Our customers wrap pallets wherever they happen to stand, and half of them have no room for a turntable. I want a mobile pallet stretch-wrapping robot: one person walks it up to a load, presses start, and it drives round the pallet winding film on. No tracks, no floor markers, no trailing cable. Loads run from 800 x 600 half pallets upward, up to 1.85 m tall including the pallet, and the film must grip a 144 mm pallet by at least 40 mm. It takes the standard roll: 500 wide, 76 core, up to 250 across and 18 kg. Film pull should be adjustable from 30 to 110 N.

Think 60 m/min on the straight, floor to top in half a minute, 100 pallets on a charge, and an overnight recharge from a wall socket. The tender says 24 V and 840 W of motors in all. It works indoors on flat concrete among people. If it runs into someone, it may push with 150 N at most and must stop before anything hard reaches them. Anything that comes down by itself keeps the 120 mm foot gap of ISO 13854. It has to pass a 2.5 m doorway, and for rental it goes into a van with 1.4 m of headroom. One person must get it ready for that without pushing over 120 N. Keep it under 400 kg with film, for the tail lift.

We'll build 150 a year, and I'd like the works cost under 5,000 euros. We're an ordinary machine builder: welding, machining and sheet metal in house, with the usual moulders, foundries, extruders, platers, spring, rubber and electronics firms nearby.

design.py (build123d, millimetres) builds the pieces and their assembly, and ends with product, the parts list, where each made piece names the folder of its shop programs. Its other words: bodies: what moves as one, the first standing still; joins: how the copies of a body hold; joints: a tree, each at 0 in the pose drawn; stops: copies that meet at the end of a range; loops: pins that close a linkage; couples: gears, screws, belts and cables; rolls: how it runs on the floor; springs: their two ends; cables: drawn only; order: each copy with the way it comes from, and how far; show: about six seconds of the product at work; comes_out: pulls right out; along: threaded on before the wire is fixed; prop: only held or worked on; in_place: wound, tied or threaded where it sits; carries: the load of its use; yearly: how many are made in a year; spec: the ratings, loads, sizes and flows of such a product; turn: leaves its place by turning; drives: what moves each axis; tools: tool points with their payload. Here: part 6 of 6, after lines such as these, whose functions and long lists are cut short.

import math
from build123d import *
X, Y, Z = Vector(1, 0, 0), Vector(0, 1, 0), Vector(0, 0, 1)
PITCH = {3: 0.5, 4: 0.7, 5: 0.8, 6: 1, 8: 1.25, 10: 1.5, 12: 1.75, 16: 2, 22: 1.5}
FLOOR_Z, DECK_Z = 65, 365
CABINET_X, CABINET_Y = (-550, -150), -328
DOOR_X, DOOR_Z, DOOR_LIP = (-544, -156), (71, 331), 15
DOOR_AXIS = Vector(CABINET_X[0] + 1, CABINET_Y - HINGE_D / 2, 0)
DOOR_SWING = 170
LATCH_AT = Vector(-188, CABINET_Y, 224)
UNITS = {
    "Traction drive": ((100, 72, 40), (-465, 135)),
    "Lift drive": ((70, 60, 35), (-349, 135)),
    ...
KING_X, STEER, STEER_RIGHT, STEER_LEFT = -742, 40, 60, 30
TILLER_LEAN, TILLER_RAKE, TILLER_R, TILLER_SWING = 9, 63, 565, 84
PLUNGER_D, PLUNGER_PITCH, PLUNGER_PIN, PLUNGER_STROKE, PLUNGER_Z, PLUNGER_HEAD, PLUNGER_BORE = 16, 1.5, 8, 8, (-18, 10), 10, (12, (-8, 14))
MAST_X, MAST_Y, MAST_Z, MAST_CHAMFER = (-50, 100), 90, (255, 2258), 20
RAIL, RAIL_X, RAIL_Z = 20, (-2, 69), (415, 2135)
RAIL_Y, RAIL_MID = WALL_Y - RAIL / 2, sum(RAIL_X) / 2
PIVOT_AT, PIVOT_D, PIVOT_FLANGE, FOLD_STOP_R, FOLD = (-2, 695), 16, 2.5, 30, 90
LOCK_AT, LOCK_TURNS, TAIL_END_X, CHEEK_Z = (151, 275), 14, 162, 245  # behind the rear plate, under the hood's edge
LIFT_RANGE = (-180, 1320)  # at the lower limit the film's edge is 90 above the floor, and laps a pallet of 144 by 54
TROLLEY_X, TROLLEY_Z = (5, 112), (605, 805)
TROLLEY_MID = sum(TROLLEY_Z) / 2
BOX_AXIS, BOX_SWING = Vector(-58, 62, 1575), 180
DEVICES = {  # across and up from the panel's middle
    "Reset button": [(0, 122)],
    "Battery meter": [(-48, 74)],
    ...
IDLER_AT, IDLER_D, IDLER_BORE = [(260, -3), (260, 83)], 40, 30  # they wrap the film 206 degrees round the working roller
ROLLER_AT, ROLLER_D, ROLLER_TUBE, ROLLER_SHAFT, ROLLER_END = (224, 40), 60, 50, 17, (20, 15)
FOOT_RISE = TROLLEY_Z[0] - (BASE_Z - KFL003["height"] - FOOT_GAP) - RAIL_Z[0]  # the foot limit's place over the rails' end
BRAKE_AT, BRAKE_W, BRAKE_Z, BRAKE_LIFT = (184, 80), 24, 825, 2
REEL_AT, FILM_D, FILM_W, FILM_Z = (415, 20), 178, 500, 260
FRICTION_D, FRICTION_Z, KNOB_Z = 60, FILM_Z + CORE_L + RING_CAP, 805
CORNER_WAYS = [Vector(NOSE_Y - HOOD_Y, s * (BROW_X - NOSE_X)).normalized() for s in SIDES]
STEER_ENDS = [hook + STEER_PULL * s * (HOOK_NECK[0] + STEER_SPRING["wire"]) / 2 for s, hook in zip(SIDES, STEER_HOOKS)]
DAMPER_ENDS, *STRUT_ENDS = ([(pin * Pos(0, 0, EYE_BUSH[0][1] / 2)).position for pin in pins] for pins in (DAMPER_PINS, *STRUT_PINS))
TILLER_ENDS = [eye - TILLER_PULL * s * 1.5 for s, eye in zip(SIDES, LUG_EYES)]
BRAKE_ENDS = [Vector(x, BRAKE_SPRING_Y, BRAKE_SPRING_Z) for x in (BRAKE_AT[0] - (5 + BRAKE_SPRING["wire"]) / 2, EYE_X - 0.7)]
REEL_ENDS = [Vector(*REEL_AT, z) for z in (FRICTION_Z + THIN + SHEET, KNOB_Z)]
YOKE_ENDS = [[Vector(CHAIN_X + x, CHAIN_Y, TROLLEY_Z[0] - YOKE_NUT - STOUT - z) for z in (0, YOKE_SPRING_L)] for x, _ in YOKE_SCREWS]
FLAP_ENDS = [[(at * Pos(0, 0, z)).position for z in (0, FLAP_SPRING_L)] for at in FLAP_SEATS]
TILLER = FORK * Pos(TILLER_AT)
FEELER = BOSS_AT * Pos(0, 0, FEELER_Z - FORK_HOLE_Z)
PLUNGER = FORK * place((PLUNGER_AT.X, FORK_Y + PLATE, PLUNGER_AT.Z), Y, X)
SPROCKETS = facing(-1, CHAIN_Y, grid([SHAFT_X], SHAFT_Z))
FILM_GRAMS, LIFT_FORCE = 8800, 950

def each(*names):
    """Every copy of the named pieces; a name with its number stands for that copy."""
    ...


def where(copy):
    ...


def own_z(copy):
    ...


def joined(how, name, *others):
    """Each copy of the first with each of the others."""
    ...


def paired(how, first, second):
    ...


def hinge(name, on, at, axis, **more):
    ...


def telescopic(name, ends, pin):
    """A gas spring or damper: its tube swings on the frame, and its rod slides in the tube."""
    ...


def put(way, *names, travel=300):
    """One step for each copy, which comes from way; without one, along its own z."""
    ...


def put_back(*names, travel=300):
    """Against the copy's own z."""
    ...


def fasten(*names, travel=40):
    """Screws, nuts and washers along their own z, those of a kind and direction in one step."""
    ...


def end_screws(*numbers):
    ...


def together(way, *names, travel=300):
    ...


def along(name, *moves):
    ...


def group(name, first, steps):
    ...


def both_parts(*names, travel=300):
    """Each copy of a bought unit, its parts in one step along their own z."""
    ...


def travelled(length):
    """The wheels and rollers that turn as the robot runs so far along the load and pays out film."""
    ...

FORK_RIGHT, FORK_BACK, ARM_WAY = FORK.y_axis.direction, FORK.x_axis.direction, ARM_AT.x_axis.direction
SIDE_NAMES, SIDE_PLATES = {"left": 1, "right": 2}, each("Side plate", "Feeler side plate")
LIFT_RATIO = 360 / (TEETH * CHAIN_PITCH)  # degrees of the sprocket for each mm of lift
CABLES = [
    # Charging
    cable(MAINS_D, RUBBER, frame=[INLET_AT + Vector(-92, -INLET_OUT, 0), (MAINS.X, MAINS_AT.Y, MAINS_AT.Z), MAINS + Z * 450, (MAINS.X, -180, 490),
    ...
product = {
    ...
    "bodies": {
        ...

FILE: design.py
        **{f"{side} idler": [f"Idler tube-{k}", f"Idler bearing outer-{k}", f"Idler bearing outer-{k + 2}"] for side, k in SIDE_NAMES.items()},
        "working roller": each("Roller tube", "Roller end", "Roller sleeve", "Roller set screw", "Roller shaft", "Roller bearing insert",
                               "Roller bearing set screw", "Brake drum", "Drum set screw"),
        "brake lever": each("Brake lever", "Brake shoe", "Shoe screw", "Brake spring screw", "Brake spring nut"),
        "reel": each("Lower ring", "Reel disc", "Film roll"),
        "upper ring": each("Upper ring"),
    },
    "joins": [
        # MIG welds; the hood's seams, the tiller and the working roller are TIG welded and dressed flush
        *[join for side in SIDE_PLATES for join in joined("weld", side, "Battery tray", "Rear plate", "Deck")],
        *joined("weld", "Deck", "Battery tray", "Nose rib", "Cheek", "Post", "Post gusset"),
        *paired("weld", "Post", "Post gusset"), *joined("weld", "Base plate", "Spindle boss"),
        *joined("weld", "Rear plate", "Cheek"), *joined("weld", "Battery tray", "Battery chock", "Cheek"),
        *paired("weld", "Cheek", "Fold stop pin"), *paired("weld", "Cheek", "Strut boss"),
        *joined("weld", "Cabinet", "Side plate-1", "Door jamb"), *[[pocket, side, "weld"] for pocket, side in zip(each("Bumper pocket"), SIDE_PLATES)],
        *joined("weld", "Hood shell", "Hood corner left", "Hood corner right", "Hood tail left", "Hood tail right"),
        *[join for side in ("Fork side", "Fork lock side") for join in joined("weld", side, "Fork top", "Front axle", "Tiller stop", "Fork web")],
        *joined("weld", "Fork top", "King pin", "Fork web", "Tiller eye-2"),
        *joined("weld", "Tiller", "Tiller bush", "Grip", "Pod floor", "Tiller eye-1"), *joined("weld", "Pod", "Pod floor"),
        *joined("weld", "Feeler arm", "Arm foot", "Feeler boss"),
        *joined("weld", "Mast", "Hinge plate left", "Hinge plate right", "Handle pad"), *joined("weld", "Trolley", "Chain lug", "Neck"),
        *joined("weld", "Upright", "Base plate", "Head plate"), *joined("weld", "Roller tube", "Roller end"),
        *joined("press", "King bearing outer", "Bearing housing"), *joined("press", "Mast nut", "Mast"), *joined("press", "Cap nut", "Mast cap"),
        *joined("press", "Tab nut", "Cabinet"), *joined("press", "Panel nut", "Control panel"), *joined("press", "Carrier stud", "Mast cover right"),
        *[["Idler tube-%d" % (k % 2 + 1), ring, "press"] for k, ring in enumerate(each("Idler bearing outer"))],
        *joined("glue", "Bumper band", "Bumper strip"), *paired("glue", "Stop sleeve", "Post"), *joined("glue", "Roller sleeve", "Roller tube", "Roller end-1"),
        *joined("glue", "Hood washer", "Deck"), *joined("glue", "Battery pad", "Battery tray"), *joined("glue", "Handle grip", "Mast handle"),
        *paired("press", "Pole cover", "Battery"), *joined("snap", "Cord grip", "Tiller"),
        *joined("rests", "Reel disc", "Lower ring"), *joined("rests", "Film roll", "Reel disc"),
    ],
    # The bumper's flaps turn 4 degrees on their tubes as the band bends; band, flaps and plungers are listed with the frame
    # The lower yoke gives 3 mm on its studs; it is listed with the carriage
    "joints": [
        *[hinge(f"{side} wheel", "frame", where(f"Rear tyre-{k}").position, -Y) for side, k in SIDE_NAMES.items()],
        hinge("steering", "frame", (KING_X, 0, DECK_Z), Z, range=[STEER - STEER_RIGHT, STEER + STEER_LEFT], holds_by="load"),
        *[hinge(f"{side} front wheel", "steering", where(f"Front tyre-{k}").position, -FORK_RIGHT) for side, k in SIDE_NAMES.items()],
        hinge("tiller", "steering", TILLER.position, -FORK_RIGHT, range=[0, TILLER_SWING]),
        {**hinge("tiller lock", "steering", PLUNGER.position, -FORK_RIGHT, range=[0, PLUNGER_STROKE], after={"tiller": TILLER_SWING},
                 holds_by=["Plunger body-1", "Plunger pin-1"]), "type": "slide"},
        *telescopic("damper", DAMPER_ENDS, Z),
        hinge("feeler", "steering", FEELER.position, Z),
        hinge("door", "frame", DOOR_AXIS + Z * LATCH_AT.Z, -Z, range=[0, DOOR_SWING], after={"latch": 90}),
        hinge("latch", "door", LATCH_AT, Y, range=[0, 90], holds_by=["Latch body-1", "Latch knob-1"]),
        *[{**hinge(f"{side} lock", "frame", where(f"Lock screw-{k}").position, own_z(f"Lock screw-{k}"), range=[0, 360 * LOCK_TURNS]),
           "type": "screw", "pitch": PITCH[10], "comes_out": True} for side, k in SIDE_NAMES.items()],
        # Raised, the mast is past centre and its hooks lean on the rear plate; the tips of its lock screws pin it in shear.
        # It is folded with the carriage down, the tiller locked down and the control box swung aside, and can then be steered and driven by the tiller.
        hinge("mast", "frame", (PIVOT_AT[0], 0, PIVOT_AT[1]), -Y, range=[0, FOLD], holds_by=["Lock screw-1", "Hinge plate left-1"],
              after={"left lock": 360 * LOCK_TURNS, "right lock": 360 * LOCK_TURNS, "tiller": TILLER_SWING, "tiller lock": PLUNGER_STROKE}),
        *[joint for side, k in SIDE_NAMES.items() for joint in telescopic(f"{side} gas spring", STRUT_ENDS[k - 1], Y)],
        hinge("control box", "mast", BOX_AXIS, Z, range=[0, BOX_SWING], holds_by=["Mast leaf-1", "Box leaf-1"]),
        {"name": "lift", "type": "slide", "on": "mast", "moves": "carriage", "at": [RAIL_MID, 0, TROLLEY_MID], "axis": list(Z), "range": list(LIFT_RANGE)},
        hinge("drive sprocket", "mast", SPROCKETS[0].position, -Y),
        hinge("top sprocket", "mast", SPROCKETS[1].position, -Y),
        *[hinge(f"{side} idler", "carriage", (*IDLER_AT[k - 1], FILM_Z), Z) for side, k in SIDE_NAMES.items()],
        hinge("working roller", "carriage", (*ROLLER_AT, FILM_Z), -Z),
        hinge("brake lever", "carriage", (*BRAKE_AT, BRAKE_Z), -Z, range=[0, BRAKE_LIFT]),
        hinge("reel", "carriage", (*REEL_AT, FILM_Z), -Z),
        hinge("upper ring", "carriage", (*REEL_AT, FRICTION_Z), -Z),  # the reel's spring presses it on the core, which carries it round
    ],
    "loops": [
        {"between": ["damper rod", "steering"], "at": list(DAMPER_ENDS[1]), "axis": list(Z)},
        *[{"between": [f"{side} gas spring rod", "mast"], "at": list(STRUT_ENDS[k - 1][1]), "axis": list(Y)} for side, k in SIDE_NAMES.items()],
    ],
    "stops": [
        {"joint": "steering", "at": STEER - STEER_RIGHT, "between": ["Fork top-1", "Stop sleeve-1"]},
        {"joint": "steering", "at": STEER + STEER_LEFT, "between": ["Fork top-1", "Stop sleeve-2"]},
        {"joint": "tiller", "at": 0, "between": ["Tiller-1", "Fork top-1"]},
        {"joint": "tiller", "at": TILLER_SWING, "between": ["Tiller-1", "Tiller stop-1"]},
        *[{"joint": "tiller lock", "at": end, "between": ["Plunger pin-1", "Plunger body-1"]} for end in (0, PLUNGER_STROKE)],
        {"joint": "door", "at": 0, "between": ["Door-1", "Door jamb-1"]},
        {"joint": "mast", "at": 0, "between": ["Hinge plate left-1", "Rear plate-1"]},
        {"joint": "mast", "at": FOLD, "between": ["Hinge plate left-1", "Fold stop pin-1"]},
        {"joint": "lift", "at": LIFT_RANGE[0], "between": ["Trolley-1", "Buffer-1"]},
        {"joint": "lift", "at": LIFT_RANGE[1], "between": ["Trolley-1", "Buffer-2"]},
        {"joint": "brake lever", "at": 0, "between": ["Brake shoe-1", "Brake drum-1"]},
        {"joint": "brake lever", "at": BRAKE_LIFT, "between": ["Brake lever-1", "Brake stop screw-1"]},
        {"joint": "control box", "at": BOX_SWING, "between": ["Box magnet-1", "Mast-1"]},
    ],
    "couples": [
        {"follows": "drive sprocket", "drive": "lift", "ratio": LIFT_RATIO, "between": ["Sprocket-1", "Chain yoke-1"], "belt": "Chain-1"},
        {"follows": "top sprocket", "drive": "drive sprocket", "between": ["Sprocket-2", "Sprocket-1"], "belt": "Chain-1"},
    ],
    "springs": [
        {"copy": "Steering spring-1", "from": ["steering", list(STEER_ENDS[0])], "to": ["frame", list(STEER_ENDS[1])]},
        {"copy": "Tiller spring-1", "from": ["tiller", list(TILLER_ENDS[0])], "to": ["steering", list(TILLER_ENDS[1])]},
        *[{"copy": copy, "from": ["frame", list(a)], "to": ["frame", list(b)]} for copy, (a, b) in zip(each("Flap spring"), FLAP_ENDS)],
        *[{"copy": copy, "from": ["carriage", list(a)], "to": ["carriage", list(b)]} for copy, (a, b) in zip(each("Yoke spring"), YOKE_ENDS)],
        {"copy": "Brake spring-1", "from": ["brake lever", list(BRAKE_ENDS[0])], "to": ["carriage", list(BRAKE_ENDS[1])]},
        {"copy": "Reel spring-1", "from": ["carriage", list(REEL_ENDS[0])], "to": ["carriage", list(REEL_ENDS[1])]},
    ],
    "rolls": {"along": list(-X), "wheels": [[f"{side} wheel", f"Rear tyre-{k}"] for side, k in SIDE_NAMES.items()]},
    # Traction: 1.6 N m x 32 x 0.8 shared by two wheels, at 93 rpm (73 m/min); the controller limits that by the steering angle.
    # Lift: the reducer's 33 N m at 18.7 rpm (4 m/min), against 400 N of weight and 270 of friction; its drive limits the pull to 1400 N.
    "drives": [
        *[{"joint": f"{side} wheel", "by": ["Transaxle-1", f"Half shaft-{k}"], "rated": 20, "peak": 45, "speed": 560, "brake": True,
           "with": f"{other} wheel"} for (side, k), other in zip(SIDE_NAMES.items(), reversed(SIDE_NAMES))],
        {"joint": "lift", "by": ["Worm case-1", "Worm shaft-1"], "rated": LIFT_FORCE, "peak": 1400, "speed": 67, "brake": True},
    ],
    "tools": [{"on": "Spindle-1", "at": [*REEL_AT, FILM_Z + FILM_W / 2], "payload_kg": 18}],
    "carries": [{"on": ["Reel disc-1"], "newtons": 180}],
    "cables": CABLES,
    # Screws without a lock nut or lock washer are set with medium thread locker; those of settings are not.
    "order": [
        # Chassis
        {"put": ["Battery tray-1"]}, *put(Z, "Battery chock"), *put(-Y, "Side plate"), *put(Y, "Feeler side plate"), *put(X, "Rear plate"), *put(Z, "Deck", "Nose rib"),
        *put(Z, "Cheek", travel=600), *put(None, "Fold stop pin"), *[step for boss in each("Strut boss") for step in along(boss, own_z(boss) * 30, Z * 600)],
        *put(None, "Post", "Post gusset"), *group("cabinet", ["Cabinet"], put(-X, "Door jamb", travel=100) + fasten("Tab nut", travel=10)), *put(-Z, "@cabinet"), *put(-X, "Bumper pocket"),
        *put(None, "Loom grommet", "Deck grommet", "Tray grommet"), *along("Conduit grommet-1", X * -20, Y * -100),
        *put(-X, *each("Cable clip")[1:], travel=100), *fasten("Saddle screw", "Lead clamp-3", "Lead clamp screw-3"), *put(Z, "Battery pad"),
        # Traction
        *together(-Z, "Transaxle", "Traction motor", "Traction brake", "Half shaft"), *put(-Z, "Axle shim"), *fasten("Axle bolt"),
        *[step for k in (1, 2) for step in put(where(f"Wheel key-{k}").y_axis.direction, f"Wheel key-{k}", travel=20)
          + together(own_z(f"Rear disc-{k}"), f"Rear disc-{k}", f"Rear tyre-{k}")],
        *end_screws(1, 2),
        # Steering
        *group("housing", ["Bearing housing"], together(-Z, "King bearing outer-1", "King bearing inner-1") + put(Z, "Bearing spacer")
               + together(Z, "King bearing outer-2", "King bearing inner-2")),
        *put(-Z, "@housing"), *fasten("Housing lock washer", "Housing screw"),
        *put(-Z, "Stop sleeve"),
        *group("plunger", ["Plunger body", "Plunger pin"], put_back("Plunger nut", travel=40)),
        *group("fork", ["Fork top"], put(Z, "King pin") + put(-Z, "Fork web", "Tiller eye-2") + put(-FORK_RIGHT, "Fork side")
               + put(FORK_RIGHT, "Fork lock side", "Front axle", "Tiller stop") + fasten(*each("Lead clamp")[:2], *each("Lead clamp screw")[:2])
               + put(FORK_RIGHT, "@plunger") + put(-Z, "Fork spacer") + fasten("Fork bolt", "Fork nut", travel=100)
               + both_parts("Front disc", "Front tyre") + end_screws(3, 4)),
        *put(-Z, "@fork", travel=450), *put(Z, "Support washer", "Spring lever"), *fasten("King nut", "Hook sleeve", "Hook screw", travel=70), *fasten("Hook nut", travel=20),
        *put(Z, "Steering spring"), *together(Z, "Damper tube", "Damper rod"), *fasten("Eye bush-1", "Eye bush-2", "Eye screw-1", "Eye screw-2", "Sensor magnet"),
        *group("angle sensor", ["Sensor bracket"], put(Z, "Corner sensor") + fasten("Sensor nut-1", "Sensor nut-2")), *put(Z, "@angle sensor"), *fasten("Bracket screw"),
        # Mast and lift, on the bench
        *group("yoke 1", ["Chain yoke-1"], put(-Z, "Yoke spring") + fasten("Stud washer", "Yoke stud", travel=60) + put_back("Stud nut")),
        *group("yoke 2", ["Chain yoke-2"], fasten("Yoke screw", "Yoke nut")),
        *[step for k, sensors in ((1, (1, 3)), (2, (2,))) for step in group(f"limit {k}", [f"Limit bracket-{k}"], [
            step for n in sensors for step in put(Y, f"Lift limit-{n}") + fasten(f"Limit nut-{2 * n - 1}", f"Limit nut-{2 * n}")])],
        *group("cap", ["Mast cap"], fasten("Cap nut", travel=10)),
        *group("trolley", ["Trolley"], put(-X, "Chain lug") + put(X, "Neck") + put(None, "Slider shim", "Slider") + fasten("Slider washer", "Slider screw")
               + put(X, "Carrier end-1") + fasten("Carrier screw") + put(-Z, "Slack sensor") + fasten("Slack nut") + put(-Z, "@yoke 1") + put(Z, "@yoke 2")),
        *group("gearmotor", ["Worm case", "Worm shaft", "Lift motor", "Lift brake"], put(Z, "Sprocket key-1") + put(-Y, "Sprocket-1") + fasten("Sprocket set screw-1")),
        *group("top shaft", ["Top shaft"], put(Z, "Sprocket key-2")),
        *group("cover", ["Mast cover right"], put_back("Carrier stud", travel=30) + put(-X, "Carrier end-2") + fasten("Carrier nut")),
        *group("mast", ["Mast"], [
            *put(-Y, "Hinge plate left"), *put(Y, "Hinge plate right"), *fasten("Mast nut", travel=10), *put(X, "Handle pad", "Cable clip-1", "Terminal box-1", "Box switch"),
            *fasten("Sensor nut-3", "Clip screw", *each("Terminal box screw")[2:]), *put(-X, "Mast handle"), *put(None, "Handle grip"),
            *[step for k in (1, 2) for step in together(-X, f"Mast leaf-{k}", f"Box leaf-{k}")],
            *fasten("Handle screw", "Mast leaf screw"), *put(Y, "Sounder", "Junction box"), *fasten("Fitting screw", "Panel grommet", *each("Lead grommet")[1:]),
            *[step for rail in each("Rail") for step in along(rail, Y * -math.copysign(10, where(rail).position.Y), X * 300)], *fasten("Rail screw", "Rail foot screw"),
            *put(-Z, "End bar-1", "@limit 1"), *fasten(*each("End bar screw")[:4], "Buffer-1"),
            *put(X, "@gearmotor", travel=400), *fasten("Worm screw"),
            *put(Z, "@trolley", travel=1750), *put(Z, "End bar-2", "@limit 2"), *fasten(*each("End bar screw")[4:], "Buffer-2"),
            *put(Z, "Sprocket-2"), *put(-Y, "@top shaft"), *fasten("Sprocket set screw-2"),
            *both_parts("Top bearing housing", "Top bearing insert"), *fasten("Top bearing set screw", "Bearing bolt", "Bearing nut"),
            {"put": ["Chain-1"], "in_place": "wound"}, *fasten("Chain pin", travel=45), *fasten("Chain pin nut", travel=13),
            *put(-Z, "Foot guard"), *put(Z, "@cap"), *put(-Y, "Mast cover left"), *put(X, "@cover"), *fasten("Guard screw", "Cap screw", "Cover screw")]),
        *put(X, "@mast", travel=500), *fasten("Pivot bush", "Pivot bolt", "Lock screw", travel=45),
        *[{"put": [f"Gas spring tube-{k}", f"Gas spring rod-{k}"], "path": [list(X * -120), list(Z * 600)]} for k in (1, 2)],
        *[step for copy in each("Eye bush")[2:] + each("Eye screw")[2:] for step in along(copy, own_z(copy) * 27, X * -120, Z * 600)],
        # Electrics, batteries last
        *group("electrics", ["Electrics plate"], put(-Y, *UNITS) + fasten("Unit screw", "Board post") + put(-Y, "Control board") + fasten("Board screw")),
        *fasten("Plate spacer"), *put(-Y, "@electrics"), *fasten("Plate screw"),
        *together(-Y, "Inlet", "Inlet lid"), *fasten("Inlet screw"), *put(Z, "Charger", "Deck box"), *fasten("Charger screw", *each("Terminal box screw")[:2]),
        *fasten("Earth washer", "Earth lug", "Earth screw"),
        *put(Z, "Battery", "Strap rod", "Battery strap", travel=400), *fasten("Strap nut", "Lead support", "Pole screw"), *put(Z, "Pole fuse", "Pole cover"),
        # Bumper, door and hood
        *[step for k in (1, 2) for step in group(f"trip {k}", [f"Trip screw-{k}"], put_back(f"Trip nut-{k}", travel=30))],
        *group("bumper", ["Bumper band"], put(-Z, "Bumper strip-1") + put(Z, "Bumper strip-2") + put(Y, "Bumper flap-1") + put(-Y, "Bumper flap-2") + fasten("Band screw")
               + put(own_z("Trip screw-1"), "@trip 1", travel=30) + put(own_z("Trip screw-2"), "@trip 2", travel=30) + put(-Z, "Flap tube", "Flap washer")
               + fasten("Flap spring screw", "Flap spring")),
        *along("@bumper", X * -150, Z * -200), *put(-X, "Bumper switch", travel=200), *fasten("Switch screw"), *fasten("Flap bolt", travel=145), *fasten("Flap nut"),
        *group("door", ["Door"], together(-Y, "Latch body", "Latch knob") + fasten("Latch nut") + put(Y, "Latch cam") + fasten("Cam screw")
               + [step for k in (1, 2) for step in together(-Y, f"Hinge fixed leaf-{k}", f"Hinge door leaf-{k}")] + fasten("Door screw", "Door nut")),
        {**along("@door", X * -18, Y * -300)[0], "turn": {"at": [DOOR_X[1], CABINET_Y + DOOR_LIP, LATCH_AT.Z], "axis": list(Z), "angle": 3}}, *fasten("Tab screw"),
        *group("hood", ["Hood shell"], put(CORNER_WAYS[0], "Hood corner left") + put(CORNER_WAYS[1], "Hood corner right") + put(X, "Hood tail left", "Hood tail right")),
        *fasten("Hood washer"), *along("@hood", Z * 170, X * -1100), *fasten("Hood screw"),
        # Control box
        *group("box", ["Control box"], put(Y, "Terminal box-2") + fasten("Box screw", "Box nut", "Box magnet", "Magnet screw", "Magnet nut", "Sheet grommet", travel=20)),
        *put(Y, "@box"), *fasten("Box leaf screw"),
        *group("panel", ["Control panel"], fasten("Panel nut", travel=10) + put(None, *DEVICES) + fasten("Device nut")), *put(Y, "@panel"), *fasten("Panel screw"),
        # Film carriage
        *group("carriage", ["Upright"], put(-Z, "Base plate", "Spindle boss") + put(Z, "Head plate") + put(Y, "Photocell")
               + fasten("Photocell screw", "Brake stop screw", "Brake stop nut", "Carriage grommet")),
        *put(X, "@carriage"), *fasten("Neck screw"),
        *group("roller", ["Roller tube"], put_back("Roller end") + put(Z, "Roller sleeve", travel=600)), *put(X, "@roller"),
        *both_parts("Roller bearing housing", "Roller bearing insert", travel=100),
        *fasten("Roller bearing screw"), *put(Z, "Roller shaft", travel=700), *fasten("Roller set screw", "Roller bearing set screw"),
        *[step for k in (1, 2) for step in group(f"idler {k}", [f"Idler tube-{k}"], [
            *together(-Z, f"Idler bearing outer-{k}", f"Idler bearing inner-{k}"), *put(Z, f"Idler spacer-{k}", travel=600),
            *together(Z, f"Idler bearing outer-{k + 2}", f"Idler bearing inner-{k + 2}"),
            *put(Z, f"Tie rod-{k}", travel=600), *put_back(f"Idler washer-{k}", f"Idler washer-{k + 2}")]) + put(X, f"@idler {k}")],
        *put(X, "Tie rod-3"), *fasten("Tie screw"),
        *group("lever", ["Brake lever"], put(Z, "Brake shoe") + fasten("Shoe screw", "Brake spring nut", "Brake spring screw")),
        *group("tension screw", ["Tension screw"], put(X, "Tension lock nut")), *put(-X, "@tension screw", travel=70), *fasten("Tension nut"),
        *put(Z, "Brake post", "@lever", "Brake washer"), *fasten("Brake post screw"), *put(Z, "Brake drum"), *fasten("Drum set screw"), *put(-Y, "Brake spring"),
        *put(Z, "Spindle washer", "Spindle"), *fasten("Spindle set screw"),
        *put(Z, "Lower ring", "Reel disc", "Film roll", "Upper ring", "Friction washer", "Pressure disc", "Reel spring", "Reel knob", travel=650),
        # Tiller and feeler
        *group("button", ["Pod cap"], put(None, "Tiller button") + fasten("Button nut")),
        *group("tiller", ["Tiller"], put(FORK_BACK, "Tiller eye-1") + put(FORK_RIGHT, "Tiller bush") + put(-FORK_RIGHT, "Grip-1") + put(FORK_RIGHT, "Grip-2")
               + put(None, "Pod floor", "Pod", "Lead grommet-1", "Cord grip") + put(own_z("Pod cap-1"), "@button") + fasten("Pod screw")
               + put(FORK_BACK, "Tiller spring")),
        *along("@tiller", FORK_BACK * -220, Z * 600), *fasten("Tiller bolt", travel=110), *fasten("Tiller nut"),
        *group("feeler", ["Feeler arm"], put(-FORK_RIGHT, "Arm foot") + put(ARM_WAY, "Feeler boss") + put(-Z, "Feeler axle") + fasten("Feeler clamp screw")
               + together(-Z, "Feeler tyre", "Feeler rim") + end_screws(5)),
        *along("@feeler", FORK_RIGHT * 20, Y * 400), *fasten("Arm screw", travel=110), *fasten("Arm nut", travel=14),
    ],
    "show": [
        {"move": {"control box": BOX_SWING, "steering": STEER, "lift": LIFT_RANGE[0]}, "seconds": 1.2},
        {"move": {**travelled(1400), "lift": LIFT_RANGE[1]}, "seconds": 3, "steady": True},
        {"move": {**travelled(2200), "lift": RAIL_Z[0] + FOOT_RISE - TROLLEY_Z[0], "steering": STEER - STEER_RIGHT}, "seconds": 2.5, "steady": True},
    ],
    "spec": {"grams": 320000 + FILM_GRAMS, "volts": 24, "watts": 840, "size": [None, None, MAST_Z[1]],
             "work": [{"drive": "lift", "by": "motor", "out": "lift", "travel": LIFT_RANGE[1] - LIFT_RANGE[0], "newtons": 180, "rated": LIFT_FORCE}]},
}
